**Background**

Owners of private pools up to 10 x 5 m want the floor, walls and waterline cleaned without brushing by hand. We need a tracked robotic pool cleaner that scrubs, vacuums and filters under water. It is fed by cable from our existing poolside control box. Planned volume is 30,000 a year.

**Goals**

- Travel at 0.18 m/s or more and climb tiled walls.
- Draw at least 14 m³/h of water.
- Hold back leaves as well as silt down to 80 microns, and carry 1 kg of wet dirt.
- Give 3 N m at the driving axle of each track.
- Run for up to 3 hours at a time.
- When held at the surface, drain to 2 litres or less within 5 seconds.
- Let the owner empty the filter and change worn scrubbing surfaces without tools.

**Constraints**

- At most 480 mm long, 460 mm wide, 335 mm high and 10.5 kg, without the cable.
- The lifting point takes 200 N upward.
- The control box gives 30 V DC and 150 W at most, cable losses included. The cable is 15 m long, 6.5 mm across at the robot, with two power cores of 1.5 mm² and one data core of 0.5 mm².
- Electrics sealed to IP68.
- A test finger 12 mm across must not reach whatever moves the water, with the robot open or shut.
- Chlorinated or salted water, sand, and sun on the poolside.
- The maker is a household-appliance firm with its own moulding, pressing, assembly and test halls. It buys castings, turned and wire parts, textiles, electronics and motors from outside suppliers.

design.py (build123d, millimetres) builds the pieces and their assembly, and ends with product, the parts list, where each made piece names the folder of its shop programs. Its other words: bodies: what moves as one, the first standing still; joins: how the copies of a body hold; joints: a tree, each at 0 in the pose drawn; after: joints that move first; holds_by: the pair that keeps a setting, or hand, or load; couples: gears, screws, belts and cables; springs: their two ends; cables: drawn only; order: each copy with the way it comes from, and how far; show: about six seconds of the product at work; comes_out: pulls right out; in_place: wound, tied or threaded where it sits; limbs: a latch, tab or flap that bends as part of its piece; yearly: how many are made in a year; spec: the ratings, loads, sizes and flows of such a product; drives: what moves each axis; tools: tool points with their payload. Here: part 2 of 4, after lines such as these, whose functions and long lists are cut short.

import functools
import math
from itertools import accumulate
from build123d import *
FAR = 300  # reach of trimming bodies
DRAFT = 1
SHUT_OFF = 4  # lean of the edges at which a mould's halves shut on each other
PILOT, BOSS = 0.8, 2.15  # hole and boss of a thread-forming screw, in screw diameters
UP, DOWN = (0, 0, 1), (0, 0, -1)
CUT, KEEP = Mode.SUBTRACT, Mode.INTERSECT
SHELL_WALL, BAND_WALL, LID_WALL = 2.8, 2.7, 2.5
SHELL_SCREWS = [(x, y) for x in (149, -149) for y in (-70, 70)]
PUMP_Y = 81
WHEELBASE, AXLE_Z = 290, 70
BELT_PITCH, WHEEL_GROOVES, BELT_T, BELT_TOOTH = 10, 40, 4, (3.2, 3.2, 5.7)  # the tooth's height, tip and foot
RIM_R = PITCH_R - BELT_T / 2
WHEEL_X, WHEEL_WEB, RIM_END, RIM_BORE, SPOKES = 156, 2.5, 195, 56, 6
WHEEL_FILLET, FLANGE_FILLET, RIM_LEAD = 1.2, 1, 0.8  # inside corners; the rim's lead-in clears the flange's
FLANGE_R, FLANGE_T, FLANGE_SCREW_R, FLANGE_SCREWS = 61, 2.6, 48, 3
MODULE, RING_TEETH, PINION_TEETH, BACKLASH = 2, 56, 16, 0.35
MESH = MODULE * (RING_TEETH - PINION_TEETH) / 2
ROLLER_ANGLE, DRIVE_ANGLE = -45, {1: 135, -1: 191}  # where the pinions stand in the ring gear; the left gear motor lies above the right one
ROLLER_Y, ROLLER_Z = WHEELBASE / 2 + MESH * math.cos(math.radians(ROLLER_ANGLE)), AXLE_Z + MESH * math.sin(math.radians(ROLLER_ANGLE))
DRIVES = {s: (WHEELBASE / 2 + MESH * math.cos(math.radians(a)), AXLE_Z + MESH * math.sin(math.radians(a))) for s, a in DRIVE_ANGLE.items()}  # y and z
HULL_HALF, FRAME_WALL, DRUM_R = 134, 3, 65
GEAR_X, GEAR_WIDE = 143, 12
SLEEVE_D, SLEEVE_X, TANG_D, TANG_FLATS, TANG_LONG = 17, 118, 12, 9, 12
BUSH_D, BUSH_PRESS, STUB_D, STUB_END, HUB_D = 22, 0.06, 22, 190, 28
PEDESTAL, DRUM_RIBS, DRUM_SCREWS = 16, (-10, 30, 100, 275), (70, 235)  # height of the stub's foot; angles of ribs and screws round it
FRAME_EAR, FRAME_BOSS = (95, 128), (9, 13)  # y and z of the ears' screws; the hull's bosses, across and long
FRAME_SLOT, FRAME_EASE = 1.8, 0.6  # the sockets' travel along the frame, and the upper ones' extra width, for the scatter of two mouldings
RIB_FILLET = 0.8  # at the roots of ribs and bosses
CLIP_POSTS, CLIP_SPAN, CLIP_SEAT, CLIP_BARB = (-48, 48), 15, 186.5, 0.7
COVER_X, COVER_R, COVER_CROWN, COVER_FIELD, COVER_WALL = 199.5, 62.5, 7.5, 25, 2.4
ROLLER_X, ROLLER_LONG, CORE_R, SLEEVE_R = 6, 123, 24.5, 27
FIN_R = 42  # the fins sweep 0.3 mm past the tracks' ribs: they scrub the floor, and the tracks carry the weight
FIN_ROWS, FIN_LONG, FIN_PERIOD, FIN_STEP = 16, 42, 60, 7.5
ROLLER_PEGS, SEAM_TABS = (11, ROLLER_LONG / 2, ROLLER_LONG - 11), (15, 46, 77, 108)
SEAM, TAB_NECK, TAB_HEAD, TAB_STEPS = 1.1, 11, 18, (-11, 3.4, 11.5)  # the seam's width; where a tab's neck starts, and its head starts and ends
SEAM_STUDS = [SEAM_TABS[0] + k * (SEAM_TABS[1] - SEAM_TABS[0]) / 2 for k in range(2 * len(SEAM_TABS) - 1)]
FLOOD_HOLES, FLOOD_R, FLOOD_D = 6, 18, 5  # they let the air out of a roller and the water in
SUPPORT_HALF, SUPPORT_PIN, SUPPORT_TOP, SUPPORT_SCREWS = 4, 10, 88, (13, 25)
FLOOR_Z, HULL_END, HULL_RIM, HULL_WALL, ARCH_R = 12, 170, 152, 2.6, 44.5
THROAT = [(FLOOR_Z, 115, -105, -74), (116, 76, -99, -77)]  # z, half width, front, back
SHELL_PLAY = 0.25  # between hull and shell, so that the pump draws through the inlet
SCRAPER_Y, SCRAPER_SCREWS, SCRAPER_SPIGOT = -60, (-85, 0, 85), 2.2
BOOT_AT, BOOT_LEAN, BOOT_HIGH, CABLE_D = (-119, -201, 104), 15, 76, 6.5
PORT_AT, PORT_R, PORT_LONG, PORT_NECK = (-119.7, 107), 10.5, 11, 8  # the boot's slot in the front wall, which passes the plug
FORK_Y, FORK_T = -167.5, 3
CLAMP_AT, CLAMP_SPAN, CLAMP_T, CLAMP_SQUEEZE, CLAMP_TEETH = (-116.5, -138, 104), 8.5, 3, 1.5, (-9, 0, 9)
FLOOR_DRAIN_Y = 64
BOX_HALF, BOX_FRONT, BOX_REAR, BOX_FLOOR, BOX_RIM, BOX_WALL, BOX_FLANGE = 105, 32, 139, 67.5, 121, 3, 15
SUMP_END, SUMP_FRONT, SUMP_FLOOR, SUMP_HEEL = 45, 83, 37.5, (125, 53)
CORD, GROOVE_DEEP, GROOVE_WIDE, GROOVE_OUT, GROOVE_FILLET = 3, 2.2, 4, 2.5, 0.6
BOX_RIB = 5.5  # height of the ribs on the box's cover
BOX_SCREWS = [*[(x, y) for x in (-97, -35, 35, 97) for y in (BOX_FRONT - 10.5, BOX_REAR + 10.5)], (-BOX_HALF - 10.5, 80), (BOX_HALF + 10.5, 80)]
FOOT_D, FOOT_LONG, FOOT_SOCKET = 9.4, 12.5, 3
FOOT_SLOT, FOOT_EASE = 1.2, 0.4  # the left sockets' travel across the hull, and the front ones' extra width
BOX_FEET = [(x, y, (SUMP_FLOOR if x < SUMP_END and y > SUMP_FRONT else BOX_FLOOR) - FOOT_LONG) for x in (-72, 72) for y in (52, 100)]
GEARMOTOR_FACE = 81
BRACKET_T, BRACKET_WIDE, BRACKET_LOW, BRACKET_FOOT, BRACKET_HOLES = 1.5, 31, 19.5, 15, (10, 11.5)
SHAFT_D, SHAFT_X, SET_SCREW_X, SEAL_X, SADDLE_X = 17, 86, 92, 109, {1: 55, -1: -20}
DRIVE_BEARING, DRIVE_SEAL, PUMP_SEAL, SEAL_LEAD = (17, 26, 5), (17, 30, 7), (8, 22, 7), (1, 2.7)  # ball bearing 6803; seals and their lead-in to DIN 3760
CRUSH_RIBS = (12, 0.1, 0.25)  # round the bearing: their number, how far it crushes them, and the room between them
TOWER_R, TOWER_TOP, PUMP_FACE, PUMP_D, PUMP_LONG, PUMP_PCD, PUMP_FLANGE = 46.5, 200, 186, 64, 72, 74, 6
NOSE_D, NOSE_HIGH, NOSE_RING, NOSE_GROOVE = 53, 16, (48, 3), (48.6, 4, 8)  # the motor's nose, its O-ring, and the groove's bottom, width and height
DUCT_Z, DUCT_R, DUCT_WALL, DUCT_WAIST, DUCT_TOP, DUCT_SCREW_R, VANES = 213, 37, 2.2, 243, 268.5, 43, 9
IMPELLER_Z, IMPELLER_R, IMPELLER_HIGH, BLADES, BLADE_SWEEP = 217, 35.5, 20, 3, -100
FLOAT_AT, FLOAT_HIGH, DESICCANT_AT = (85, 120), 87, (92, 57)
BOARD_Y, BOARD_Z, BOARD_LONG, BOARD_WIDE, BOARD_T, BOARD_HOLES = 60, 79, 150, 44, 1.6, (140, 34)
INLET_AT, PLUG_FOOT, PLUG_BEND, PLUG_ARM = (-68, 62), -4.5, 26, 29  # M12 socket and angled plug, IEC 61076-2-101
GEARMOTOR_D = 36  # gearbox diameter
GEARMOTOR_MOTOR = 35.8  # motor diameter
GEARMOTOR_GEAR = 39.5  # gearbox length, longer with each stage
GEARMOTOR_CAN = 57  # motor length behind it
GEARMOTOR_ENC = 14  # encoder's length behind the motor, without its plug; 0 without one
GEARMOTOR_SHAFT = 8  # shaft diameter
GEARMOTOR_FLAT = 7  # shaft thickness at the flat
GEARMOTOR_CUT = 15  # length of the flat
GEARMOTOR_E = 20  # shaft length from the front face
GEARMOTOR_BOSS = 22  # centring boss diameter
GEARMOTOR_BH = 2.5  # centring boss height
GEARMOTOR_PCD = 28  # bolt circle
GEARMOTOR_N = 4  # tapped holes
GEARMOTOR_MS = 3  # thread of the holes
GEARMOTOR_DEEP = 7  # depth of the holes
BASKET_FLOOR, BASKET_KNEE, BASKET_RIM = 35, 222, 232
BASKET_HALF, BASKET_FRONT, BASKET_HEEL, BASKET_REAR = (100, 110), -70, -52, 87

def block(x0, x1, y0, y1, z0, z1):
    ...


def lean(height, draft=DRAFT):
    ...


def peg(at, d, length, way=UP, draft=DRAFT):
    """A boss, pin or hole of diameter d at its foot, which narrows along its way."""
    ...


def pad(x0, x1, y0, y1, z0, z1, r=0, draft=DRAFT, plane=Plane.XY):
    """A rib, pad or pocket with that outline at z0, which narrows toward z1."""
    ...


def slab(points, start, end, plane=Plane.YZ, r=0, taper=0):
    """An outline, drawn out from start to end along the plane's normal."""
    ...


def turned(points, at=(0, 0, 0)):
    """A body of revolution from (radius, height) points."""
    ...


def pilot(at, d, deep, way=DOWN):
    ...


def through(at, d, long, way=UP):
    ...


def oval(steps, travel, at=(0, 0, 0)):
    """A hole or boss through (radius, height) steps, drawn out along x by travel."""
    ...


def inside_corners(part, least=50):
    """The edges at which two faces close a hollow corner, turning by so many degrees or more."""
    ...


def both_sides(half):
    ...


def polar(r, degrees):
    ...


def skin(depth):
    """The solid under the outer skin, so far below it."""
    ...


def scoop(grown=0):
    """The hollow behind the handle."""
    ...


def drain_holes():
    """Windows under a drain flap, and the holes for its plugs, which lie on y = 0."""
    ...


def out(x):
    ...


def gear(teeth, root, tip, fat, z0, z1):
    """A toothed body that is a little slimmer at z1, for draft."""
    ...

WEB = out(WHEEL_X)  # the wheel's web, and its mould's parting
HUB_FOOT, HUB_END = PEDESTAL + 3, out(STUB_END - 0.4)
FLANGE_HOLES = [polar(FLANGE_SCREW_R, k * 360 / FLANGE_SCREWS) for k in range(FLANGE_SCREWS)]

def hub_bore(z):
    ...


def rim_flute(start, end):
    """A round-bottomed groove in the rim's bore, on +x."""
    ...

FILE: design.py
def make_wheel():
    """Ring gear inboard, a spoked web whose edge guides the belt, and a grooved rim."""
    start, end, pitch = WEB + WHEEL_WEB, out(RIM_END), MODULE * RING_TEETH / 2
    slim, step = lean(end - start, 0.55), 360 / WHEEL_GROOVES
    with BuildPart() as ring_gear:
        add(turned([(pitch - 3, WEB), (pitch - 3, out(GEAR_X)), (pitch + 5.3, out(GEAR_X)), (pitch + 5.5, WEB)]))
        add(gear(RING_TEETH, pitch - 1.4, pitch + 1.25 * MODULE + 0.1, BACKLASH / 2 + 0.07, out(GEAR_X) - 0.1, WEB), mode=CUT)
    with BuildPart() as wheel:
        for z, less in ((start, 0), (end, slim)):
            with BuildSketch(Plane.XY.offset(z)):
                top, floor = RIM_R + slim / 2 - less, RIM_R - BELT_TOOTH[0] - 0.2 - less
                flanks = ((floor, 1.7 + less), (top, 2.9 + 0.6 * less), (top, step - 2.9 - 0.6 * less), (floor, step - 1.7 - less))
                Polygon(*[polar(r, k * step + a) for k in range(WHEEL_GROOVES) for r, a in flanks], align=None)
        loft(ruled=True)
        add(turned([(0, start), (RIM_BORE - slim, start), (RIM_BORE, end - RIM_LEAD), (RIM_BORE + RIM_LEAD, end), (0, end)]), mode=CUT)
        add(through((0, 0, WEB), 2 * RIM_R + slim + 0.1, WHEEL_WEB))
        add(turned([(0, HUB_FOOT), (17, HUB_FOOT), (17.1, WEB + 1), (16.6, HUB_END), (0, HUB_END)]))
        with PolarLocations(0, SPOKES):
            add(slab([(15, WEB + 2), (RIM_BORE + 0.5, WEB + 2), (RIM_BORE + 0.5, WEB + 18), (15, HUB_END - 3)], -3, 3, Plane.XZ) & pad(10, 62, -1.2, 1.2, WEB, end, draft=0.55))
        with PolarLocations(0, FLANGE_SCREWS):  # the flange's posts, and the ribs that clock it
            add([peg((FLANGE_SCREW_R, 0, WEB + 1), BOSS * 3.5 + 1, end - WEB - 1, draft=0.6), pad(FLANGE_SCREW_R, RIM_BORE + 1, -1.25, 1.25, WEB + 1, end - 1, draft=0.55)])
        fillet(inside_corners(wheel.part).filter_by(lambda e: e.length > 3 and math.hypot((e @ 0.5).X, (e @ 0.5).Y) < RIM_BORE + 0.1), WHEEL_FILLET)
        flutes = [a for a in ((k + 0.5) * step for k in range(WHEEL_GROOVES)) if 2 < a % (360 / SPOKES) < 360 / SPOKES - 2]
        with Locations([Rot(0, 0, a) for a in flutes]):  # for an even wall the bore is fluted behind each tooth that no spoke meets
            add(rim_flute(start + WHEEL_FILLET / 3, end), mode=CUT)
        add(ring_gear.part)
        add([pilot((x, y, end), 3.5, 8.5) for x, y in FLANGE_HOLES] + [peg((x, y, WEB), 4.8, end - WEB - 11, draft=0.55) for x, y in FLANGE_HOLES], mode=CUT)
        with BuildSketch(Plane.XY.offset(WEB - 0.5)):
            with PolarLocations(37, SPOKES, 180 / SPOKES):
                Circle(12.5)
        extrude(amount=4, mode=CUT)
        add(turned([(0, HUB_FOOT), (hub_bore(HUB_FOOT) + 0.6, HUB_FOOT), (hub_bore(HUB_FOOT + 0.6), HUB_FOOT + 0.6), (hub_bore(HUB_END), HUB_END), (0, HUB_END)]), mode=CUT)
    return wheel.part


def make_wheel_flange():
    """Screwed on after the belt, it keeps the belt's teeth on the wheel; z = 0 is the rim's end."""
    r = RIM_BORE - 0.15
    with BuildPart() as flange:
        add(turned([(r - 2.3, 0), (r - 2.2, -8), (r - 0.6, -8), (r - 0.1, -7.2), (r, 0)]))
        add(turned([(FLANGE_SCREW_R - 5, 0), (FLANGE_R - 1.2, 0), (FLANGE_R, 0.4), (FLANGE_R, FLANGE_T), (FLANGE_SCREW_R - 5, FLANGE_T)]))
        fillet(inside_corners(flange.part), FLANGE_FILLET)
        with PolarLocations(0, FLANGE_SCREWS):  # notches for the wheel's ribs, flared for their fillets
            add(slab([(r + u, s * v) for s in (1, -1) for u, v in ((-4, 2.6), (-2.1, 1.15), (-1.2, 1.15), (1.6, 3.9))[::s]], 0, -9, Plane.XY, 0, -DRAFT), mode=CUT)
        add([through((x, y, -1), 4, 5) for x, y in FLANGE_HOLES], mode=CUT)
    return flange.part


def stub(grown=0, end=out(STUB_END)):
    """The axle stub, with the key that stops the bush from turning."""
    with BuildPart() as body:
        add(peg((0, 0, PEDESTAL), STUB_D + 2 * grown, end - PEDESTAL, draft=0.55))
        add(pad(-1.5 - grown, 1.5 + grown, 8, STUB_D / 2 + 1.2 + grown, PEDESTAL, end, draft=0.55))
    return body.part


def make_wheel_bush():
    end = out(STUB_END)
    with BuildPart() as bush:
        add(turned([(0, PEDESTAL), (17, PEDESTAL), (17, HUB_FOOT - 0.4), (hub_bore(HUB_FOOT - 0.4) - 0.2, HUB_FOOT - 0.4), (hub_bore(end - 0.6) - 0.2, end - 0.6), (hub_bore(end) - 0.7, end), (0, end)]))
        add(stub(0.1, end + 1), mode=CUT)
    return bush.part


def make_wheel_disc():
    with BuildPart() as disc:
        add(turned([(2.3, 0), (18, 0), (18, 2.4), (17.4, 3), (2.3, 3)]))
        add([peg((x, 0, 0), 2.6, 2.5, DOWN) for x in (-7, 7)])  # keys
    return disc.part


def tang(z0, z1, grown=0):
    """The flatted end that a pinion sits on; it narrows toward z1."""
    with BuildPart() as body:
        add(peg((0, 0, z0), TANG_D + 2 * grown, z1 - z0, draft=0.55))
        add(pad(-TANG_FLATS / 2 - grown, TANG_FLATS / 2 + grown, -10, 10, z0, z1, draft=0.55), mode=KEEP)
    return body.part


def sleeve_r(z):
    return SLEEVE_D / 2 - lean(out(GEAR_X) - z, 0.55)


def make_pinion():
    foot, face, pitch = out(SLEEVE_X), out(GEAR_X), MODULE * PINION_TEETH / 2
    with BuildPart() as pinion:
        add(gear(PINION_TEETH, pitch - 1.25 * MODULE, pitch + MODULE, -BACKLASH / 2, face, face + GEAR_WIDE))
        add(turned([(0, foot), (sleeve_r(foot) - 0.5, foot), (sleeve_r(foot + 0.5), foot + 0.5), (SLEEVE_D / 2, face), (0, face)]))
        add(turned([(8.1, face + 3), (10.6, face + 3), (10.8, face + GEAR_WIDE + 1), (7.9, face + GEAR_WIDE + 1)]), mode=CUT)
        add(peg((0, 0, face + GEAR_WIDE), 10.8, face + GEAR_WIDE - foot - TANG_LONG - 3, DOWN, 0.55), mode=CUT)
        add(tang(foot, foot + TANG_LONG, 0.18), mode=CUT)
        add(through((0, 0, foot), 4.5, 20), mode=CUT)
    return pinion.part


BUSH_SEAT = out(GEAR_X) - 2


def bush_key(grown=0):
    return block(-1.5 - grown, 1.5 + grown, BUSH_D / 2 - 1, BUSH_D / 2 + 0.9 + grown, BUSH_SEAT - 3 - grown, BUSH_SEAT)


def make_pinion_bush():
    """Pressed into the side frame up to its flange, and keyed."""
    r, top = (BUSH_D + BUSH_PRESS) / 2, out(GEAR_X) - 0.4
    with BuildPart() as bush:
        add(turned([(sleeve_r(0) + 0.15, 0), (r - 0.5, 0), (r - lean(BUSH_SEAT - 1, 0.55), 1), (r, BUSH_SEAT), (13, BUSH_SEAT), (13, top), (sleeve_r(top) + 0.65, top), (sleeve_r(top - 0.5) + 0.15, top - 0.5)]))
        add(bush_key())
    return bush.part


def in_drum(end, angle):
    """A place on the pinions' circle, in the drum at that end of the side frame."""
    x, y = polar(MESH, angle)
    return end * (WHEELBASE / 2 + x), y


PINION_SEATS = [in_drum(e, a) for e in (1, -1) for a in (ROLLER_ANGLE, DRIVE_ANGLE[e])]
FRAME_SCREWS = [at for e in (1, -1) for at in (*[in_drum(e, a) for a in DRUM_SCREWS], (e * FRAME_EAR[0], FRAME_EAR[1] - AXLE_Z))]  # from the frame's middle
DRUM_BREAK = 5  # end of the drum's bevel


def clip_post(y, depth=0):
    return pad(y - 13 + depth, y + 13 - depth, -23 + depth, 23 - depth, -depth, out(CLIP_SEAT) - depth, 6 - depth)


def frame_plate(high):
    with BuildPart() as plate:
        with BuildSketch():
            SlotCenterToCenter(WHEELBASE, 2 * (DRUM_R - DRUM_BREAK))
            with Locations(*[(e * FRAME_EAR[0], FRAME_EAR[1] - AXLE_Z + 6) for e in (1, -1)]):
                Trapezoid(50, 20, 50)
        extrude(amount=high)
    return plate.part


def drum_rib(end, angle, high):
    """From the stub's foot to the drum's wall; it ducks under the ring gear."""
    low, tips = min(high, BUSH_SEAT + 0.8), MODULE * RING_TEETH / 2 - 3
    step = [(tips - 3, high), (tips - 0.2, high - 3), (tips, low)] if high > low else []
    rib = slab([(10, 1), (DRUM_R - 5, 1), (DRUM_R - 1.5, DRUM_BREAK), (DRUM_R - 1.5, low), *step[::-1], (10, high)], -2, 2, Plane.XZ) & pad(0, DRUM_R, -1.3, 1.3, 0, PEDESTAL + 1, draft=0.6)
    return rib.moved(Location((end * WHEELBASE / 2, 0), angle if end > 0 else 180 - angle))


def frame_socket(y, v):
    """Slots for a boss of the hull and its screw. The lower two fit in height and carry the hull; the upper four are only clamped."""
    (boss, long), ease = FRAME_BOSS, FRAME_EASE * (v > 0)
    r = (boss + ease) / 2 + 0.1
    return [oval(steps, FRAME_SLOT, (y, v, 0)) for steps in ([(r + 0.6, 0), (r, 0.6), (r - lean(long), long)], [(2.3 + ease / 3, z) for z in (long - 1, long + 4)])]


def in_frame_root(edge):
    """Roots of ribs, cones and towers inside a drum, and of all that stands on the plate between the drums, clear of its edge."""
    x, y, z = edge @ 0.5
    r = math.hypot(abs(x) - WHEELBASE / 2, y)
    return edge.length > 2.7 and (r < DRUM_R - 6 or r > DRUM_R + 1 and z < FRAME_WALL + 0.1 and not (abs(x) < 1 and abs(y) > DRUM_R - 6))


def make_side_frame():
    """One piece for both sides: plate, two ribbed gear drums with axle stubs and bush seats, screw towers, and posts for the cover."""
    rim, end, (boss, long) = WEB - 0.5, out(STUB_END), FRAME_BOSS
    with BuildPart() as frame:
        add(frame_plate(FRAME_WALL))
        for e in (1, -1):
            y = e * WHEELBASE / 2
            add(turned([(DRUM_R - 3, 2), (DRUM_R, 2), (DRUM_R, DRUM_BREAK)], (y, 0, 0)) & frame_plate(DRUM_BREAK + 1))
            add(turned([(0, 0), (DRUM_R - 4, 0), (DRUM_R, DRUM_BREAK), (DRUM_R - 0.2, rim), (DRUM_R - 2.5, rim), (DRUM_R - 2.7, DRUM_BREAK + 1), (DRUM_R - 5.2, FRAME_WALL), (20, FRAME_WALL), (12.8, PEDESTAL), (0, PEDESTAL)], (y, 0, 0)))
            add([drum_rib(e, a, PEDESTAL) for a in (*DRUM_RIBS, *DRUM_SCREWS, DRIVE_ANGLE[-e])] + [drum_rib(e, a, BUSH_SEAT - 0.5) for a in (ROLLER_ANGLE, DRIVE_ANGLE[e])])
        add([pad(-62, 62, v - 1.2, v + 1.2, 1, rim) for v in (-DRUM_R + 6.5, DRUM_R - 6.5)])  # the belt's runs pass these
        add([pad(-89, 89, v - 1, v + 1, 1, 10) for v in (-30, 30)])
        add([peg((y, v, 1), BUSH_D + 5.5, BUSH_SEAT - 1) for y, v in PINION_SEATS])
        add([clip_post(y) for y in CLIP_POSTS])
        add([peg((y, v, 1), boss + 5.6 + FRAME_SLOT / 2, long + FRAME_WALL - 1) for y, v in FRAME_SCREWS])  # the towers sit over the hull's bosses
        fillet(inside_corners(frame.part).filter_by(in_frame_root), RIB_FILLET)
        with Locations(*[(e * WHEELBASE / 2, 0) for e in (1, -1)]):
            add(stub())
            add(turned([(0, 0), (18, 0), (8.4, PEDESTAL + 1.5), (8, end - 3), (4.6, end - 3), (4.4, end - 17), (0, end - 17)]), mode=CUT)
            add([pilot((0, 0, end), 4.2, 14.5)] + [through((x, 0, end - 3.5), 2.8, 4) for x in (-7, 7)], mode=CUT)
        with Locations(*PINION_SEATS):
            add([peg((0, 0, BUSH_SEAT), BUSH_D, BUSH_SEAT, DOWN, 0.55), bush_key(0.15)], mode=CUT)
        add([clip_post(y, 2.7) for y in CLIP_POSTS], mode=CUT)
        add([block(y - 5.5, y + 5.5, -CLIP_SPAN, CLIP_SPAN, out(CLIP_SEAT) - 3, 60) for y in CLIP_POSTS], mode=CUT)
        add([socket for y, v in FRAME_SCREWS for socket in frame_socket(y, v)], mode=CUT)
    return frame.part


def cover_body(depth):
    """The crowned oval; z = 0 is its rim."""
    high, r, foot = COVER_CROWN - depth, COVER_R - depth, -depth
    with BuildPart() as body:
        with BuildSketch(Plane.YZ.offset(WHEELBASE / 2)) as half:
            with BuildLine():
                Polyline((r - 0.1, foot + 1.5), (r, foot), (0, foot), (0, high - 0.9), (COVER_FIELD - 0.8, high - 0.9), (COVER_FIELD + 0.6, high))
                ThreePointArc((COVER_FIELD + 0.6, high), (46, high - 1.6), (r - 1.6, 2.9 - 0.8 * depth))
                Line((r - 1.6, 2.9 - 0.8 * depth), (r - 0.1, foot + 1.5))
            make_face()
        revolve(axis=Axis((WHEELBASE / 2, 0, 0), DOWN), revolution_arc=180)
        extrude(half.sketch, amount=-WHEELBASE)
        add(body.part.rotate(Axis.Z, 180))
    return body.part


def cover_clips():
    """Hooks that snap behind the posts' end walls; their 60 degree backs let the cover be prised off."""
    seat, back = CLIP_SEAT - COVER_X - 2.8, CLIP_SPAN - 0.05
    hooks = []
    for y in CLIP_POSTS:
        for s in (1, -1):
            side = [(back - 2.2, 5.5), (back + CLIP_BARB, 5.5), (back + CLIP_BARB, 0), (back, 0), (back, seat), (back + CLIP_BARB, seat - 0.4), (back + CLIP_BARB, seat - 1.1), (back - 0.6, seat - 4), (back - 1.7, seat - 4)]
            hooks.append(slab([(s * v, z) for v, z in side], y - 6, y + 6) & pad(y - 5.2, y + 5.2, -30, 30, 6, seat - 5))
    return hooks


def make_side_cover():
    with BuildPart() as cover:
        add(cover_body(0))
        add(cover_body(COVER_WALL), mode=CUT)
        add(cover_clips())
        add([pad(y + s * 9 - 0.9, y + s * 9 + 0.9, -14, 14, 5, CLIP_SEAT - COVER_X, draft=0.55) for y in CLIP_POSTS for s in (1, -1)])
        low = STUB_END + 0.8 - COVER_X
        add([turned([(18.25, low), (19.6, low), (19.9, 5), (18, 5)], (y, 0, 0)) for y in (-WHEELBASE / 2, WHEELBASE / 2)])  # collars over the wheel discs
    return cover.part


# ---------------------------------------------------------------- rollers
# Built about z, which points outboard; z = 0 is the roller's inboard end.

TANG_FOOT = SLEEVE_X - ROLLER_X


def core_bore(z):
    return CORE_R - 2.1 - lean(z, 0.55)


def flood_holes():
    return [through((*polar(FLOOD_R, k * 360 / FLOOD_HOLES), ROLLER_LONG - 3), FLOOD_D, 4) for k in range(FLOOD_HOLES)]


def make_roller_core():
    end, collar, floor = ROLLER_LONG, HULL_HALF - ROLLER_X - 0.6, TANG_FOOT - 0.4
    with BuildPart() as core:
        add(turned([(0, floor), (9.3, floor), (9.5, collar), (12, collar), (12.1, end), (CORE_R, end), (CORE_R, 0), (core_bore(0) + 0.5, 0), (core_bore(0.5), 0.5), (core_bore(end - 2.5), end - 2.5), (12.1, end - 2.5), (11.9, floor - 1.5), (11, floor - 2.4), (0, floor - 2.4)]))
        add(tang(floor - 1, TANG_FOOT + TANG_LONG, 0.05))
        add(pilot((0, 0, TANG_FOOT + TANG_LONG), 4.2, 12), mode=CUT)
        add([peg((CORE_R - 1, 0, z), 4, SLEEVE_R - CORE_R + 1.2, (1, 0, 0)) for z in ROLLER_PEGS])  # they drive the skin
        with Locations(*[Plane((0, 0, z), z_dir=(-1, 0, 0)) for z in SEAM_STUDS]):  # the skin's tabs are buttoned on these
            add(turned([(0, CORE_R - 1), (2, CORE_R - 1), (2, SLEEVE_R), (3, SLEEVE_R), (3, SLEEVE_R + 0.6), (1.8, SLEEVE_R + 1.8), (0, SLEEVE_R + 1.8)]))
        add([block(-CORE_R - 1, -CORE_R + 4, -2.1, 2.1, -1, 3), *flood_holes()], mode=CUT)
    return core.part


def make_roller_end():
    """Slips into the core, which turns it by a lug, and runs on the centre support's pin."""
    foot, bore = SUPPORT_HALF + 0.4 - ROLLER_X, SUPPORT_PIN / 2 + 0.2
    with BuildPart() as plug:
        add(turned([(bore + 0.5, foot), (CORE_R, foot), (CORE_R, 0), (core_bore(0) - 0.25, 0), (core_bore(11) - 0.25, 11), (core_bore(12) - 0.9, 12), (20, 12), (19.8, 0.6), (7.7, 0.6), (7.4, 14), (bore - 0.15, 14), (bore, foot + 0.5)]))
        add(block(-CORE_R + 0.3, -CORE_R + 3, -2, 2, -0.5, 2.8))
    return plug.part


def seam():
    """The slit between the mat's two ends, whose T-shaped tabs lock into each other."""
    foot, shoulder, tip = TAB_STEPS
    half = [(foot, TAB_NECK / 2), (shoulder, TAB_NECK / 2), (shoulder, TAB_HEAD / 2), (tip, TAB_HEAD / 2)]
    line = [(foot, -1), *[at for z in SEAM_TABS for at in [(y, z - v) for y, v in half] + [(y, z + v) for y, v in half[::-1]]], (foot, ROLLER_LONG + 1)]
    return [block(-FIN_R - 1, -CORE_R / 2, min(a, b) - SEAM / 2, max(a, b) + SEAM / 2, min(u, v) - SEAM / 2, max(u, v) + SEAM / 2) for (a, u), (b, v) in zip(line, line[1:])]


def make_roller_skin():
    """A finned mat that is wrapped round its core in the robot, and unbuttoned by hand when it is worn."""
    with BuildPart() as fins:
        for row in range(-FIN_ROWS // 2, FIN_ROWS // 2):
            shift = abs(row + 0.5) * FIN_STEP
            for start in range(-2 * FIN_PERIOD, ROLLER_LONG, FIN_PERIOD):
                a, b = max(start + 38 - shift + FIN_PERIOD, 0.5), min(start + 38 - shift + FIN_PERIOD + FIN_LONG, ROLLER_LONG - 0.5)
                if b - a > 6:
                    add(pad(-1, 1, a, b, 1 - SLEEVE_R, -FIN_R, draft=1.5, plane=Plane.XZ).rotate(Axis.Z, (row + 0.5) * 360 / FIN_ROWS - 90))
        add(seam(), mode=CUT)
    with BuildPart() as mat:
        add(turned([(CORE_R, 0), (SLEEVE_R, 0), (SLEEVE_R, ROLLER_LONG), (CORE_R, ROLLER_LONG)]))
        add(seam(), mode=CUT)
        add([fin for fin in fins.solids() if fin.bounding_box().size.Z > 4])
        add([through((s * (CORE_R - 1), 0, z), 4.1, 5, (s, 0, 0)) for s, row in ((1, ROLLER_PEGS), (-1, SEAM_STUDS)) for z in row], mode=CUT)
    return mat.part


def make_roller_support():
    """Built about the rollers' axis, x toward the robot's middle, y up."""
    top = SUPPORT_TOP - ROLLER_Z
    with BuildPart() as support:
        for s in (1, -1):
            with BuildSketch() as outline:
                Circle(CORE_R)
                Polygon((-4, 22), (24, 0), (SUPPORT_SCREWS[1] + 5, top - 12), (SUPPORT_SCREWS[1] + 5, top), (SUPPORT_SCREWS[0] - 4, top), align=None)
            extrude(amount=s * 1.4)
            add(turned([(CORE_R - 2.6, 0), (CORE_R - 0.1, 0), (CORE_R - 0.2, s * SUPPORT_HALF), (CORE_R - 2.5, s * SUPPORT_HALF)]))
            add(turned([(0, 0), (5.9, 0), (5.8, s * SUPPORT_HALF), (SUPPORT_PIN / 2, s * SUPPORT_HALF), (SUPPORT_PIN / 2 - 0.15, s * 19), (SUPPORT_PIN / 2 - 0.8, s * 20), (0, s * 20)]))
            add(peg((0, 0, s * 20), 5.4, 18.6, (0, 0, -s)), mode=CUT)
        add([through((x, top, 0), 2 * SUPPORT_HALF, 14, (0, -1, 0)) for x in SUPPORT_SCREWS])
        add([pilot((x, top, 0), 3.5, 11.5, (0, -1, 0)) for x in SUPPORT_SCREWS], mode=CUT)
    return support.part


# ---------------------------------------------------------------- hull

def hull_body(depth):
    """The tub, arched over the rollers, or its inside at a depth, whose top is left high."""
    r, top = ARCH_R + depth, HULL_RIM + 10 * bool(depth)
    low, high = polar(r, 176), (HULL_END - depth - ROLLER_Y, math.sqrt(r * r - (HULL_END - depth - ROLLER_Y) ** 2))
    arch = [(ROLLER_Y + y, ROLLER_Z + z) for y, z in (low, polar(r, 135), high)]
    with BuildPart() as tub:
        with BuildSketch(Plane.YZ) as profile:
            with BuildLine():
                Polyline((0, top), (0, FLOOR_Z + depth), (arch[0][0] - 2.3, FLOOR_Z + depth), arch[0])
                ThreePointArc(*arch)
                Polyline(arch[2], (arch[2][0] + lean(top - arch[2][1]), top), (0, top))
            make_face()
            mirror(about=Plane.YZ)
            fillet(profile.vertices().group_by(Axis.Y)[0].filter_by(lambda v: abs(v.X) > 1), 10 - depth)
        extrude(amount=HULL_HALF, both=True)
        if depth:
            inner = lambda z: hull_inner(z) + HULL_WALL - depth
            add(slab(both_sides([(inner(0), 0), (inner(top + 1), top + 1)]), -FAR, FAR, Plane.XZ), mode=KEEP)
    return tub.part


def hull_inner(z):
    return HULL_HALF - HULL_WALL + 0.2 + lean(z, 0.55) - lean(HULL_RIM, 0.55)


def under_flange(x):
    """The flange thins outward, for its slide."""
    return HULL_RIM - HULL_WALL + (x - SHELL_SCREWS[0][0] + 4) * math.tan(math.radians(0.6))


def throat(grown, past=0):
    """The funnel from the inlet slot up to the canister."""
    with BuildPart() as funnel:
        for (z, half, front, back), more in zip(THROAT, (-1 if grown < HULL_WALL else 1, past)):
            with BuildSketch(Plane.XY.offset(z + more)):
                with Locations((0, (front + back) / 2)):
                    RectangleRounded(2 * (half + 1.07 * grown), back - front + 2 * grown, 6 + grown)
        loft(ruled=True)
    return funnel.part

def hull_wells(grown):
    """Screw wells under the motor block, and niches for the centre supports; they open downward."""
    foot = FLOOR_Z + (1 if grown == HULL_WALL else -1)
    wells = [peg((x, y, foot), 11 + 2 * grown, z - HULL_WALL + grown + FOOT_SOCKET * (grown == HULL_WALL) - foot) for x, y, z in BOX_FEET]
    half = SUPPORT_HALF + 0.7 + grown
    return wells, [pad(-half, half, s * (ROLLER_Y - SUPPORT_SCREWS[1] - 6 - grown), s * (HULL_END - 3.5 + grown), 66, SUPPORT_TOP + grown) for s in (1, -1)]


def scoop_notch(grown=0):
    return scoop(SHELL_WALL + SHELL_PLAY + grown) & block(-FAR, FAR, -220, -160, 100, 170)


def boot_place():
    return Location(BOOT_AT, (0, -BOOT_LEAN, 0))


def boot_leg(grown, start, end):
    return pad(-6.5 - grown, 6.5 + grown, -9 - grown, 15 + grown, -start, -end, 6 + grown, 0, Plane.XZ)


def port(r, start, end):
    """The boot's upright slot in the front wall, between two y."""
    with BuildPart() as slot:
        with BuildSketch(Plane.XZ.offset(-start)):
            with Locations(PORT_AT):
                SlotCenterToCenter(PORT_LONG, 2 * r, rotation=90)
        extrude(amount=start - end)
    return slot.part


def side_cores(s):
    """Holes in the hull's side: for the side frame's screws, and for the drive's pinion."""
    tip = HULL_HALF + FRAME_BOSS[1]
    return [pilot((s * tip, y, AXLE_Z + v), 4.2, 13.8, (-s, 0, 0)) for y, v in FRAME_SCREWS] + [through((s * (HULL_HALF + 1), *DRIVES[s]), SLEEVE_D + 1.5, 6, (-s, 0, 0))]


def foot_socket(at):
    """Seat and screw hole for a foot of the motor block. The right rear one locates it, the left rear one is a slot that squares it, and the front ones are wide."""
    travel, ease = FOOT_SLOT * (at[0] > 0), FOOT_EASE * (at[1] < SUMP_FRONT)
    r = (FOOT_D + ease) / 2 - lean(FOOT_LONG) + 0.08
    return [oval(steps, travel, at) for steps in ([(r, 0), (r + 0.05, FOOT_SOCKET - 0.8), (r + 0.85, FOOT_SOCKET)], [(2.3 + ease / 2, z) for z in (-4, 1)])]


CLAMP_SCREWS = [(CLAMP_AT[0] + s * CLAMP_SPAN, CLAMP_AT[1]) for s in (1, -1)]
SADDLE_FOOT = 50


def make_hull():
    clamp_x, clamp_y, clamp_z = CLAMP_AT
    wells, niches = hull_wells(HULL_WALL)
    with BuildPart() as hoods:
        add(niches)
        add([peg((x, y, 60), BOSS * 3.5 + 1, clamp_z - 60, draft=0.6) for x, y in CLAMP_SCREWS])  # the cable's saddle, braced against a pull
        add([pad(x - 1.4, x + 1.4, clamp_y - 20, clamp_y + CLAMP_TEETH[-1], SADDLE_FOOT, clamp_z - 5, draft=0.55) for x, y in CLAMP_SCREWS])
        add([pad(-HULL_HALF - 1, clamp_x + CLAMP_SPAN + 2, clamp_y + y - 1.6, clamp_y + y + 1.6, SADDLE_FOOT, clamp_z, draft=0.55) for y in CLAMP_TEETH])
        add(through((clamp_x, clamp_y - 12, clamp_z + CLAMP_SQUEEZE / 2), CABLE_D, 24, (0, 1, 0)), mode=CUT)
        add(hull_body(HULL_WALL / 2), mode=KEEP)
    with BuildPart() as hull:
        add(hull_body(0))
        with BuildSketch(Plane.XY.offset(HULL_RIM)):  # the flange that closes the suction chamber against the shell
            add((skin(SHELL_WALL + SHELL_PLAY) & block(-FAR, FAR, -FAR, FAR, HULL_RIM, FAR)).faces().sort_by(Axis.Z)[0].moved(Location((0, 0, -HULL_RIM))))
        root = HULL_HALF + 2
        extrude(amount=HULL_RIM - under_flange(root), dir=DOWN)
        add([slab([(s * root, 140), (s * root, under_flange(root)), (s * 200, under_flange(200)), (s * 200, 140)], -FAR, FAR, Plane.XZ) for s in (1, -1)], mode=CUT)
        add(hull_body(HULL_WALL), mode=CUT)
        add([throat(HULL_WALL), *wells])
        fillet(inside_corners(hull.part), HULL_WALL / 2)
        add(scoop_notch(), mode=CUT)
        add(hoods.part)
        add([throat(0, 1), *hull_wells(0)[0], *hull_wells(0)[1]], mode=CUT)
        for s in (1, -1):  # cradle and guides of the canister
            cradle = [(-72.5, FLOOR_Z + 1), (-28, FLOOR_Z + 1), (-29, 58), (-33, 58), (BASKET_HEEL + 0.6, BASKET_FLOOR), (-72.5, BASKET_FLOOR)]
            add(slab(cradle, s * 55 - 3, s * 55 + 3) & pad(s * 55 - 1.2, s * 55 + 1.2, -80, -20, FLOOR_Z, 60, draft=0.55))
            add(pad(s * 101, s * 103.4, -69, -48, FLOOR_Z + 1, 46, draft=0.55))
        add([peg((x, SCRAPER_Y, FLOOR_Z + 1), BOSS * 3.5, long, way) for x in SCRAPER_SCREWS for long, way in ((9, UP), (SCRAPER_SPIGOT + 1, DOWN))])
        add(peg((0, 0, FLOOR_Z), 6.4, SCRAPER_SPIGOT, DOWN))  # the sprue is cut off here
        add([pilot((x, SCRAPER_Y, FLOOR_Z - SCRAPER_SPIGOT), 3.5, 10, UP) for x in SCRAPER_SCREWS], mode=CUT)
        add([pilot((x, y, clamp_z), 3.5, 11.5) for x, y in CLAMP_SCREWS] + [peg((x, y, 60), 4.8, clamp_z - 74, draft=0.55) for x, y in CLAMP_SCREWS], mode=CUT)
        add([socket for at in BOX_FEET for socket in foot_socket(at)], mode=CUT)
        add([through((x, y, HULL_RIM - 4), 4.6, 5) for x, y in SHELL_SCREWS], mode=CUT)
        add([through((0, s * (ROLLER_Y - u), SUPPORT_TOP - 1), 4, 5) for s in (1, -1) for u in SUPPORT_SCREWS], mode=CUT)
        boss, long = FRAME_BOSS  # the lower rear one, by the drive, is oval: it fills its slot and sets the side frame lengthwise
        add([side(s, HULL_HALF, y, AXLE_Z + v) * oval([(boss / 2 + 0.55, 0), (boss / 2, 0.55), (boss / 2 - lean(long), long)], FRAME_SLOT * (y > 0 > v)) for s in (1, -1) for y, v in FRAME_SCREWS])
        add(side_cores(1) + side_cores(-1), mode=CUT)
        add(port(PORT_R + 0.1, -HULL_END - 5, -HULL_END + 5), mode=CUT)
        extrude(Pos(0, FLOOR_DRAIN_Y, FLOOR_Z) * drain_holes(), amount=HULL_WALL, dir=UP, mode=CUT)
    return hull.part


def make_scraper():
    """A slit lip behind the inlet; z = 0 is the hull's underside."""
    with BuildPart() as scraper:
        add(pad(-118, 118, -9, 6, 0, -2.5, 2))
        add(slab([(-9, -1), (-6.5, -1), (-7.2, 1 - FLOOR_Z), (-8.4, 1 - FLOOR_Z)], -115, 115))
        add([block(x - 0.75, x + 0.75, -10, -5, -FLOOR_Z, -4) for x in range(-92, 93, 23)], mode=CUT)
        add([through((x, 0, -3), BOSS * 3.5 + 0.2, 4) for x in SCRAPER_SCREWS], mode=CUT)
    return scraper.part


def make_cable_boot():
    """Comes on the cable, behind the plug. Upright about z; its leg toward +y fills the hull's slot, and the clamp's fork locks its neck."""
    face, neck = -HULL_END - 0.5, FORK_Y + FORK_T + 0.2
    with BuildPart() as boot:
        with BuildSketch(Plane.XZ):
            with BuildLine():
                Polyline((11, 4), (11, 22), (9.8, BOOT_HIGH - 1), (8.8, BOOT_HIGH), (0, BOOT_HIGH), (0, -11))
                ThreePointArc((0, -11), (7.8, -6.5), (11, 4))
            make_face()
        revolve(axis=Axis.Z)
        add(boot_leg(0, 2, face - BOOT_AT[1]))
        with Locations(boot_place().inverse()):
            add([port(PORT_R + 2, face - 3, face), port(PORT_R, face, FORK_Y - 0.1), port(PORT_NECK, FORK_Y - 0.1, neck), port(PORT_R, neck, neck + 4.5)])
        for k in range(3):  # notches that let it bend
            add([pad(s * 3, s * 14, 27 + 15 * k + 2 * s, 31.5 + 15 * k + 2 * s, -15, 15, 2, 0, Plane.YZ) for s in (1, -1)], mode=CUT)
        add(through((0, 0, BOOT_HIGH), CABLE_D + 0.6, BOOT_HIGH - 5, DOWN), mode=CUT)
        add(boot_leg(-2.4, -6, 50), mode=CUT)
    return boot.part


def fork_slot():
    x, z = PORT_AT
    r = PORT_NECK + 0.1
    return through((x, FORK_Y - 1, z + PORT_LONG / 2), 2 * r, FORK_T + 2, (0, 1, 0)) + slab([(x - r, z + PORT_LONG / 2), (x - r - 0.4, z - 20), (x + r + 0.4, z - 20), (x + r, z + PORT_LONG / 2)], 1 - FORK_Y, -FORK_Y - FORK_T - 1, Plane.XZ)


def make_cable_clamp():
    """Screwed down solid on two bosses, it bites the cable between three pairs of teeth. Its fork drops over the boot's neck."""
    (x, y, z), half, long = CLAMP_AT, CLAMP_SPAN + 4.5, CLAMP_TEETH[-1] + 3
    arm, top = PORT_AT[0] + PORT_R + 0.8, PORT_AT[1] + PORT_LONG / 2 + PORT_NECK + 7
    with BuildPart() as clamp:
        add(block(x - half, x + half, y - long, y + long, z, z + CLAMP_T))
        add(through((x, y - long, z), CABLE_D + 3.5, 2 * long, (0, 1, 0)) + through((x, y - long, z + 1.6), CABLE_D + 3.5, 2 * long, (0, 1, 0)))
        add(pad(x - half + 0.1, x + half - 0.1, y - long + 0.1, y + long - 0.1, z, z + 8, 3), mode=KEEP)
        add(through((x, y - long, z), CABLE_D + 1.3, 2 * long, (0, 1, 0)), mode=CUT)
        add([pad(x - 4, x + 4, y + e - 1.2, y + e + 1.2, z + 4.2, z) for e in CLAMP_TEETH])
        add(through((x, y - long, z - CLAMP_SQUEEZE / 2), CABLE_D, 2 * long, (0, 1, 0)), mode=CUT)
        add([pad(PORT_AT[0] - PORT_R - 0.7, arm + 3, FORK_Y, FORK_Y + FORK_T, z, end, 1, 0.55) for end in (top, PORT_AT[1] - PORT_LONG / 2 - 6)])
        add(slab([(FORK_Y + 1, z), (y - 7, z), (y - 7, z + CLAMP_T), (FORK_Y + FORK_T, top - 3), (FORK_Y + 1, top - 3)], arm, arm + 3) & pad(arm + 0.1, arm + 2.9, -FAR, 0, z, top, draft=0.55))
        add([fork_slot()] + [through((u, v, z - 1), 4, 6) for u, v in CLAMP_SCREWS], mode=CUT)
    return clamp.part


# ---------------------------------------------------------------- motor block

def box_outline(grown, z0, z1, draft=0):
    return pad(-BOX_HALF - grown, BOX_HALF + grown, BOX_FRONT - grown, BOX_REAR + grown, z0, z1, 8 + grown, draft)


def box_body(depth):
    """A tray for the board, and a sump for the lower gear motor, whose heel clears the hull's arch."""
    y, z = SUMP_HEEL[0] - depth, SUMP_HEEL[1] + 0.24 * depth
    with BuildPart() as body:
        add(box_outline(-depth, BOX_RIM, SUMP_FLOOR + depth, 0.6))
        add(block(-FAR, FAR, -FAR, FAR, BOX_FLOOR + depth, FAR) + pad(-FAR, SUMP_END - depth, SUMP_FRONT + depth, FAR, BOX_FLOOR + depth, SUMP_FLOOR - 1, 8 - depth, 0.6), mode=KEEP)
        add(slab([(y - 0.5, z - 25), (FAR, z - 25), (FAR, z + 40), (y + 20, z + 40), (y, z)], -FAR, FAR), mode=CUT)
    return body.part


BRACKET_SCREWS = [(s * (GEARMOTOR_FACE + BRACKET_HOLES[0]), y + e * BRACKET_HOLES[1], z - BRACKET_LOW) for s, (y, z) in DRIVES.items() for e in (1, -1)]
BOARD_SCREWS = [(s * BOARD_HOLES[0] / 2, BOARD_Y + e * BOARD_HOLES[1] / 2) for s in (1, -1) for e in (1, -1)]


SEAL_BOSS = DRIVE_SEAL[1] + 5.4


def shaft_seat():
    """Seats of a drive shaft's bearing and seal; z = 0 is the step between them. Crush ribs centre the bearing and take up the moulding's scatter."""
    (d, race, deep), (_, seat, wide), (ribs, crush, relief) = DRIVE_BEARING, DRIVE_SEAL, CRUSH_RIBS
    r = race / 2
    with BuildPart() as room:
        add(turned([(0, -9), (r - 1.5, -9), (r - 1.5, -deep), (r + relief, -deep), (r + relief + 0.05, 0), (seat / 2, 0), (seat / 2, wide - 0.2), (seat / 2 + 0.4, wide + 1), (0, wide + 1)]))
        with PolarLocations(0, ribs):
            add(slab([(r - crush, -deep), (r + 1, -deep), (r + 1, -0.1), (r + relief, -0.1), (r - crush, -1)], -0.6, 0.6, Plane.XZ), mode=CUT)
    return room.part


def make_motor_box():
    floors = {1: BOX_FLOOR + 1, -1: SUMP_FLOOR + 1}
    with BuildPart() as box:
        add([box_body(0), box_outline(BOX_FLANGE, BOX_RIM, BOX_RIM - 4, 0.55)])
        add(box_body(BOX_WALL), mode=CUT)
        add([pad(s * 78, s * (BOX_HALF - 2), 78, 80.2, BOX_FLOOR + 1, 108, draft=0.55) for s in (1, -1)])  # fences between the leads and the turning shafts
        add(pad(81.2, 83.2, BOX_FRONT + 2, 79, BOX_FLOOR + 1, 96, draft=0.55))  # pocket for the desiccant
        fillet(inside_corners(box.part).filter_by(lambda e: e.length > 2.5), BOX_WALL / 2)
        add(box_outline(GROOVE_OUT + GROOVE_WIDE / 2, BOX_RIM, BOX_RIM - GROOVE_DEEP) - box_outline(GROOVE_OUT - GROOVE_WIDE / 2, BOX_RIM + 1, BOX_RIM - 4), mode=CUT)
        fillet(inside_corners(box.part).group_by(Axis.Z)[-1], GROOVE_FILLET)
        add([peg((s * (BOX_HALF - 2.5), y, z), SEAL_BOSS, SEAL_X + DRIVE_SEAL[2] + 3 - BOX_HALF, (s, 0, 0), 0.6) for s, (y, z) in DRIVES.items()])
        add([peg((x, y, BOX_RIM - 3), BOSS * 3.5, 10, DOWN) for x, y in BOX_SCREWS])
        add([pilot((x, y, BOX_RIM), 3.5, 10.8) for x, y in BOX_SCREWS], mode=CUT)
        add([peg((x, y, z + FOOT_LONG), FOOT_D, FOOT_LONG, DOWN) for x, y, z in BOX_FEET])
        add([pilot(at, 4.2, FOOT_LONG - 0.5, UP) for at in BOX_FEET], mode=CUT)
        for x, y, z in BRACKET_SCREWS:
            floor = floors[1 if x > 0 else -1]
            add([peg((x, y, floor), BOSS * 2.9 + 0.3, z - floor)] + [peg((x, y, floor), BOSS * 2.9 + 0.3, floor - z + 11, DOWN)] * (z - 11 < floor - 1))
        add([pilot(at, 2.9, 8.7) for at in BRACKET_SCREWS], mode=CUT)
        add([peg((x, y, BOX_FLOOR + 1), BOSS * 2.9 + 0.3, BOARD_Z - BOX_FLOOR - 1) for x, y in BOARD_SCREWS])
        add([pilot((x, y, BOARD_Z), 2.9, 8.6) for x, y in BOARD_SCREWS], mode=CUT)
        for s, (y, z) in DRIVES.items():
            x = SADDLE_X[s]  # a saddle catches the gear motor in a knock
            add(pad(x - 1.2, x + 1.2, y - 11, y + 11, floors[s], z - 13) - through((x - 2, y, z), GEARMOTOR_D + 0.6, 4, (1, 0, 0)))
            with Locations(Plane((s * SEAL_X, y, z), z_dir=(s, 0, 0))):
                add(shaft_seat(), mode=CUT)
    return box.part


def tower(depth):
    foot = BOX_RIM + (1 if not depth else -1)
    return turned([(0, foot), (TOWER_R - depth + lean(TOWER_TOP - foot), foot), (TOWER_R - depth, TOWER_TOP - depth), (0, TOWER_TOP - depth)], (0, PUMP_Y, 0))


PUMP_SCREWS = [(x, PUMP_Y + y) for x, y in (polar(PUMP_PCD / 2, a) for a in (0, 90, 180, 270))]
DUCT_SCREWS = [(x, PUMP_Y + y) for x, y in (polar(DUCT_SCREW_R, a) for a in (45, 135, 225, 315))]
FLOAT_Z, FLOAT_KEY, FLOAT_KEYS = BOX_RIM + BOX_WALL + BOX_RIB + 0.5, 4, (-18, 14)


def make_box_cover():
    """Closes the box, and carries the pump motor in its tower, whose sleeve the motor's nose passes."""
    top, r = BOX_RIM + BOX_WALL, NOSE_D / 2 + 0.1
    with BuildPart() as cover:
        add([box_outline(BOX_FLANGE, BOX_RIM, top), tower(0)])
        add(tower(BOX_WALL), mode=CUT)
        add(peg((0, PUMP_Y, TOWER_TOP - 1), 2 * r + 6.2, TOWER_TOP - PUMP_FACE - 1.5, DOWN, 0.55))
        fillet(inside_corners(cover.part), BOX_WALL / 2)
        add([pad(s * (TOWER_R - 1), s * (BOX_HALF + GROOVE_OUT), 88, 90, top - 1, top + BOX_RIB) for s in (1, -1)])
        add([peg((x, y, BOX_RIM + 1), 3, 3.5, DOWN) for x, y in ((-BOX_HALF + 4.7, 84), (BOX_HALF - 4.7, 84), (60, BOX_FRONT + 4.7), (60, BOX_REAR - 4.7))])  # pilots
        add(box_outline(GROOVE_OUT + 1.2, top - 1, top + BOX_RIB, 1) - box_outline(GROOVE_OUT - 1.2, top + BOX_RIB + 0.5, top - 2, 1))  # keeps the cover flat over the seal
        x, (y, z) = SADDLE_X[1], DRIVES[1]
        add(pad(x - 1.2, x + 1.2, y - 5, y + 5, BOX_RIM + 1, z + GEARMOTOR_D / 2 + 0.3))
        add([peg((x, y, TOWER_TOP - 1), BOSS * 3.5 + 0.3, TOWER_TOP - 1 - PUMP_FACE, DOWN) for x, y in PUMP_SCREWS])
        add([pilot((x, y, PUMP_FACE), 3.5, 11, UP) for x, y in PUMP_SCREWS], mode=CUT)
        add(turned([(0, PUMP_FACE), (r + 1, PUMP_FACE), (r + 0.12, PUMP_FACE + 2.6), (r, TOWER_TOP), (0, TOWER_TOP)], (0, PUMP_Y, 0)), mode=CUT)
        add([peg((x, y, TOWER_TOP - 1), BOSS * 2.9 + 0.4, DUCT_Z - TOWER_TOP + 1) for x, y in DUCT_SCREWS])
        add([pilot((x, y, DUCT_Z), 2.9, 11.5) for x, y in DUCT_SCREWS], mode=CUT)
        for s in (1, -1):
            x, y = s * FLOAT_AT[0], FLOAT_AT[1]
            add([peg((x, y, top - 1), BOSS * 3.5 + 0.6, FLOAT_Z + 13 - top + 1)] + [pad(x - 22, x + 22, y + e - 1.2, y + e + 1.2, top - 1, FLOAT_Z + FLOAT_KEY) for e in FLOAT_KEYS])
            add(pilot((x, y, FLOAT_Z + 13), 3.5, FLOAT_Z + 10 - top), mode=CUT)
        fillet(inside_corners(cover.part).filter_by_position(Axis.Z, top - 0.01, top + 0.01), RIB_FILLET)
        add([through((x, y, BOX_RIM - 1), 4, 5) for x, y in BOX_SCREWS] + [through((*INLET_AT, BOX_RIM - 1), 16.2, 5)], mode=CUT)
    return cover.part


def make_box_seal():
    """An O-ring as it lies in its groove, about z = 0."""
    with BuildPart() as seal:
        with BuildSketch(mode=Mode.PRIVATE) as path:
            RectangleRounded(2 * (BOX_HALF + GROOVE_OUT), BOX_REAR - BOX_FRONT + 2 * GROOVE_OUT, 8 + GROOVE_OUT)
        line = path.sketch.faces()[0].outer_wire()
        with BuildSketch(Plane(line @ 0, z_dir=line % 0)):
            Circle(CORD / 2)
        sweep(path=line)
    return seal.part


def make_motor_bracket():
    """Upright on z = 0, about the motor's shaft; the foot points to +z."""
    t, low, high = BRACKET_T, -BRACKET_LOW, BRACKET_WIDE / 2 + 1
    with BuildPart() as bracket:
        with BuildSketch(Plane.YZ) as section:
            Polygon((low, 0), (high, 0), (high, t), (low + t, t), (low + t, BRACKET_FOOT), (low, BRACKET_FOOT), align=None)
            fillet(section.vertices().sort_by_distance((low + t, t))[0], t)
            fillet(section.vertices().sort_by_distance((low, 0))[0], 2 * t)
        extrude(amount=BRACKET_WIDE / 2, both=True)
        add([through((0, 0, -1), GEARMOTOR_BOSS + 0.1, 4)] + [through((*polar(GEARMOTOR_PCD / 2, a), -1), 3.4, 4) for a in (45, 135, 225, 315)], mode=CUT)
        add([through((s * BRACKET_HOLES[1], low - 1, BRACKET_HOLES[0]), 3.4, 4, (0, 1, 0)) for s in (1, -1)], mode=CUT)
    return bracket.part


SHAFT_SHOULDER, SHAFT_LONG, SHAFT_BORE = SLEEVE_X - 0.3 - SHAFT_X, SLEEVE_X + TANG_LONG - SHAFT_X, 15.5
SHAFT_THREAD = 10.2


def make_drive_shaft():
    """Takes the gear motor's shaft at z = 0, runs in the bearing and the seal, and ends in the pinion's tang. The seal goes on last, over the tang and a 20 degree lead-in."""
    r = SHAFT_D / 2
    with BuildPart() as shaft:
        add(turned([(0, SHAFT_BORE + 2.1), (GEARMOTOR_SHAFT / 2 - 0.1, SHAFT_BORE + 0.7), (GEARMOTOR_SHAFT / 2 - 0.1, SHAFT_BORE), (GEARMOTOR_SHAFT / 2, SHAFT_BORE), (GEARMOTOR_SHAFT / 2, 0.4), (GEARMOTOR_SHAFT / 2 + 0.4, 0), (r - 0.7, 0), (r, 1.5), (r, SHAFT_SHOULDER - SEAL_LEAD[1]), (r - SEAL_LEAD[0], SHAFT_SHOULDER), (TANG_D / 2, SHAFT_SHOULDER), (TANG_D / 2, SHAFT_LONG - 0.5), (TANG_D / 2 - 0.5, SHAFT_LONG), (2.2, SHAFT_LONG), (2, SHAFT_LONG - 0.2), (2, SHAFT_LONG - SHAFT_THREAD), (1.65, SHAFT_LONG - SHAFT_THREAD), (1.65, SHAFT_LONG - SHAFT_THREAD - 2), (0, SHAFT_LONG - SHAFT_THREAD - 3)]))
        add([block(s * TANG_FLATS / 2, s * 10, -10, 10, SHAFT_SHOULDER, SHAFT_LONG + 1) for s in (1, -1)], mode=CUT)
        add(through((2, 0, SET_SCREW_X - SHAFT_X), 4, 8, (1, 0, 0)), mode=CUT)
    return shaft.part


def make_gearmotor_gearbox():
    with BuildPart() as box:
        with Locations((0, 0, -GEARMOTOR_GEAR / 2)):
            Cylinder(GEARMOTOR_D / 2, GEARMOTOR_GEAR)
        chamfer(box.edges(), 0.4)
        with BuildSketch(Plane.XY.offset(-GEARMOTOR_DEEP - 1), Plane.XY.offset(2 - GEARMOTOR_GEAR)):
            Circle(GEARMOTOR_D / 2)
            Circle(GEARMOTOR_D / 2 - 0.4, mode=Mode.SUBTRACT)
        extrude(amount=0.5, mode=Mode.SUBTRACT)  # joints of front cover, ring gear and motor flange
        with Locations((0, 0, GEARMOTOR_BH / 2)):
            Cylinder(GEARMOTOR_BOSS / 2, GEARMOTOR_BH)
        with PolarLocations(GEARMOTOR_PCD / 2, GEARMOTOR_N, 45):
            Cylinder(GEARMOTOR_MS / 2, 2 * GEARMOTOR_DEEP, mode=Mode.SUBTRACT)
        Cylinder(GEARMOTOR_SHAFT / 2 + 0.1, 2 * GEARMOTOR_DEEP, mode=Mode.SUBTRACT)
    return box.part


def make_gearmotor_motor():
    end = -GEARMOTOR_GEAR - GEARMOTOR_CAN
    with BuildPart() as motor:
        with Locations((0, 0, end + GEARMOTOR_CAN / 2)):
            Cylinder(GEARMOTOR_MOTOR / 2, GEARMOTOR_CAN)
        fillet(motor.edges().group_by(Axis.Z)[0], GEARMOTOR_MOTOR * 0.03)
        with Locations((0, 0, end + GEARMOTOR_CAN * 0.45)):
            Cylinder(GEARMOTOR_MOTOR / 2 + 0.08, GEARMOTOR_CAN * 0.6)  # flux ring rolled round the can
        if GEARMOTOR_ENC:
            with Locations((0, 0, end - GEARMOTOR_ENC / 2)):
                Cylinder(GEARMOTOR_MOTOR * 0.45, GEARMOTOR_ENC)  # encoder under its cap
            with Locations((0, -GEARMOTOR_MOTOR * 0.2, end - GEARMOTOR_ENC - 2)):
                Box(15, 5, 5)  # six-way plug
            with Locations((0, -GEARMOTOR_MOTOR * 0.2, end - GEARMOTOR_ENC - 3)):
                Box(13, 3.6, 4, mode=Mode.SUBTRACT)
        else:
            with Locations((0, 0, end - 1)):
                Cylinder(GEARMOTOR_MOTOR * 0.16, 2)  # rear bearing
            with Locations((GEARMOTOR_MOTOR * 0.33, 0, end - 2.5), (-GEARMOTOR_MOTOR * 0.33, 0, end - 2.5)):
                Box(0.5, GEARMOTOR_MOTOR * 0.09, 7)  # terminals
    return motor.part


def make_gearmotor_shaft():
    with BuildPart() as shaft:
        with Locations((0, 0, (GEARMOTOR_E - GEARMOTOR_DEEP) / 2)):
            Cylinder(GEARMOTOR_SHAFT / 2, GEARMOTOR_E + GEARMOTOR_DEEP)
        chamfer(shaft.edges().group_by(Axis.Z)[-1], 0.4)
        with Locations((GEARMOTOR_FLAT, 0, GEARMOTOR_E - GEARMOTOR_CUT / 2)):
            Box(GEARMOTOR_SHAFT, GEARMOTOR_SHAFT, GEARMOTOR_CUT, mode=Mode.SUBTRACT)  # the flat
    return shaft.part


PUMP_STEP, PUMP_END = IMPELLER_Z - PUMP_FACE, IMPELLER_Z + 15 - PUMP_FACE


PUMP_SEALS = [NOSE_HIGH - 0.5 - k * PUMP_SEAL[2] for k in (2, 1)]  # two in a row, with grease between them


def make_pump_motor():
    """Brushless, with its driver and two ball bearings inside; its face is z = 0. The stator sits on the aluminium nose, which the pump's inflow cools."""
    r, nose, seat, (bottom, wide, z) = PUMP_D / 2, NOSE_D / 2, PUMP_SEAL[1] / 2, NOSE_GROOVE
    with BuildPart() as motor:
        add(turned([(0, -PUMP_LONG), (13, -PUMP_LONG), (13, 5 - PUMP_LONG), (r - 3, 5 - PUMP_LONG), (r, 8 - PUMP_LONG), (r, -PUMP_FLANGE), (r + 4, -PUMP_FLANGE), (r + 4, 0), (nose, 0), (nose, NOSE_HIGH - 1), (nose - 1, NOSE_HIGH), (0, NOSE_HIGH)]))
        add(turned([(bottom / 2, z - wide / 2), (nose + 1, z - wide / 2), (nose + 1, z + wide / 2), (bottom / 2, z + wide / 2)]), mode=CUT)
        add(turned([(0, -60), (PUMP_SEAL[0] / 2 + 0.05, -60), (PUMP_SEAL[0] / 2 + 0.05, PUMP_SEALS[0]), (seat, PUMP_SEALS[0]), (seat, NOSE_HIGH - 0.8), (seat + 0.3, NOSE_HIGH), (0, NOSE_HIGH)]), mode=CUT)
        with PolarLocations(PUMP_PCD / 2, 4):
            Cylinder(4.5, PUMP_FLANGE, align=(Align.CENTER, Align.CENTER, Align.MAX))
            Cylinder(2, 3 * PUMP_FLANGE, mode=CUT)
    return motor.part


def make_pump_shaft():
    """8 mm, stepped to 6 mm with a flat."""
    with BuildPart() as shaft:
        add(turned([(0, -60), (PUMP_SEAL[0] / 2, -60), (PUMP_SEAL[0] / 2, PUMP_STEP - 1.9), (3.3, PUMP_STEP), (3, PUMP_STEP), (3, PUMP_END - 0.4), (2.6, PUMP_END), (1.5, PUMP_END), (1.5, PUMP_END - 10), (0, PUMP_END - 10)]))
        add(block(2.5, 5, -5, 5, PUMP_STEP, PUMP_END + 1), mode=CUT)
    return shaft.part


def shaft_seal(d, outside, wide):
    """Rotary seal with two lips and grease between them; the dry side is z = 0."""
    r, h = d / 2, (outside - d) / 2
    ring = [(0.93, 0), (1, 0.1), (1, 0.9), (0.93, 1), (0.76, 1), (0.72, 0.95), (0.72, 0.28)]
    lip = [(0.3, 0.28), (0.25, 0.42), (0.3, 0.56), (0.41, 0.62), (0.41, 0.72), (0.3, 0.76), (0.36, 0.88), (0.3, 0.95), (0.23, 0.95), (0, 0.72), (0.17, 0.34), (0, 0.22), (0, 0.16), (0.22, 0.1), (0.22, 0)]
    return turned([*[(r + a * h, b * wide) for a, b in ring], *[(r + a * wide, b * wide) for a, b in lip]])


def make_drive_seal():
    return shaft_seal(*DRIVE_SEAL)


def make_pump_seal():
    return shaft_seal(*PUMP_SEAL)


def helix_band(r0, r1, sweep_angle, z0, z1, below, above, start=0):
    """A winding strip that rises from z0 to z1, lofted through radial sections."""
    wires = []
    for k in range(7):
        a, z = start + sweep_angle * k / 6, z0 + (z1 - z0) * k / 6
        wires.append(Wire.make_polygon([(*polar(r0, a), below(z)), (*polar(r1, a), below(z)), (*polar(r1, a), above(z)), (*polar(r0, a), above(z))]))
    return Solid.make_loft(wires)


def under_blades():
    """The room under each blade, with a leaning step under its trailing edge."""
    top = IMPELLER_HIGH - 1.2
    step = slab([(0, top), (0, -1), (-lean(top + 1, SHUT_OFF), -1)], 8.6, 45).rotate(Axis.Z, BLADE_SWEEP)
    ramp = helix_band(8.6, 45, BLADE_SWEEP, 1.8, top, lambda z: -1, lambda z: z) + step
    return [ramp.rotate(Axis.Z, k * 360 / BLADES) for k in range(BLADES)]


def make_impeller():
    """Three helical blades; it turns anticlockwise seen from above."""
    with BuildPart() as impeller:
        add(peg((0, 0, 0), 21.2, IMPELLER_HIGH + 1))
        add([ramp - peg((0, 0, IMPELLER_HIGH), 20.2, IMPELLER_HIGH + 2, DOWN) for ramp in under_blades()], mode=CUT)  # the hub's draft turns round at each blade
        with PolarLocations(0, BLADES):
            add(helix_band(9, IMPELLER_R, BLADE_SWEEP, 1.8, IMPELLER_HIGH - 1.2, lambda z: z - 1.2, lambda z: z + 1.2))
        add(turned([(5.5, -1), (8, -1), (7.8, 14.5), (5.7, 14.5)]), mode=CUT)
        add(peg((0, 0, 0), 6.32, PUMP_END - PUMP_STEP + 0.2, draft=0.52) & pad(-5, 2.66, -5, 5, 0, 16, draft=0.52), mode=CUT)
        add([through((0, 0, 10), 3.3, 15), peg((0, 0, IMPELLER_HIGH + 2), 12, IMPELLER_HIGH + 2 - 17.5, DOWN)], mode=CUT)
    return impeller.part
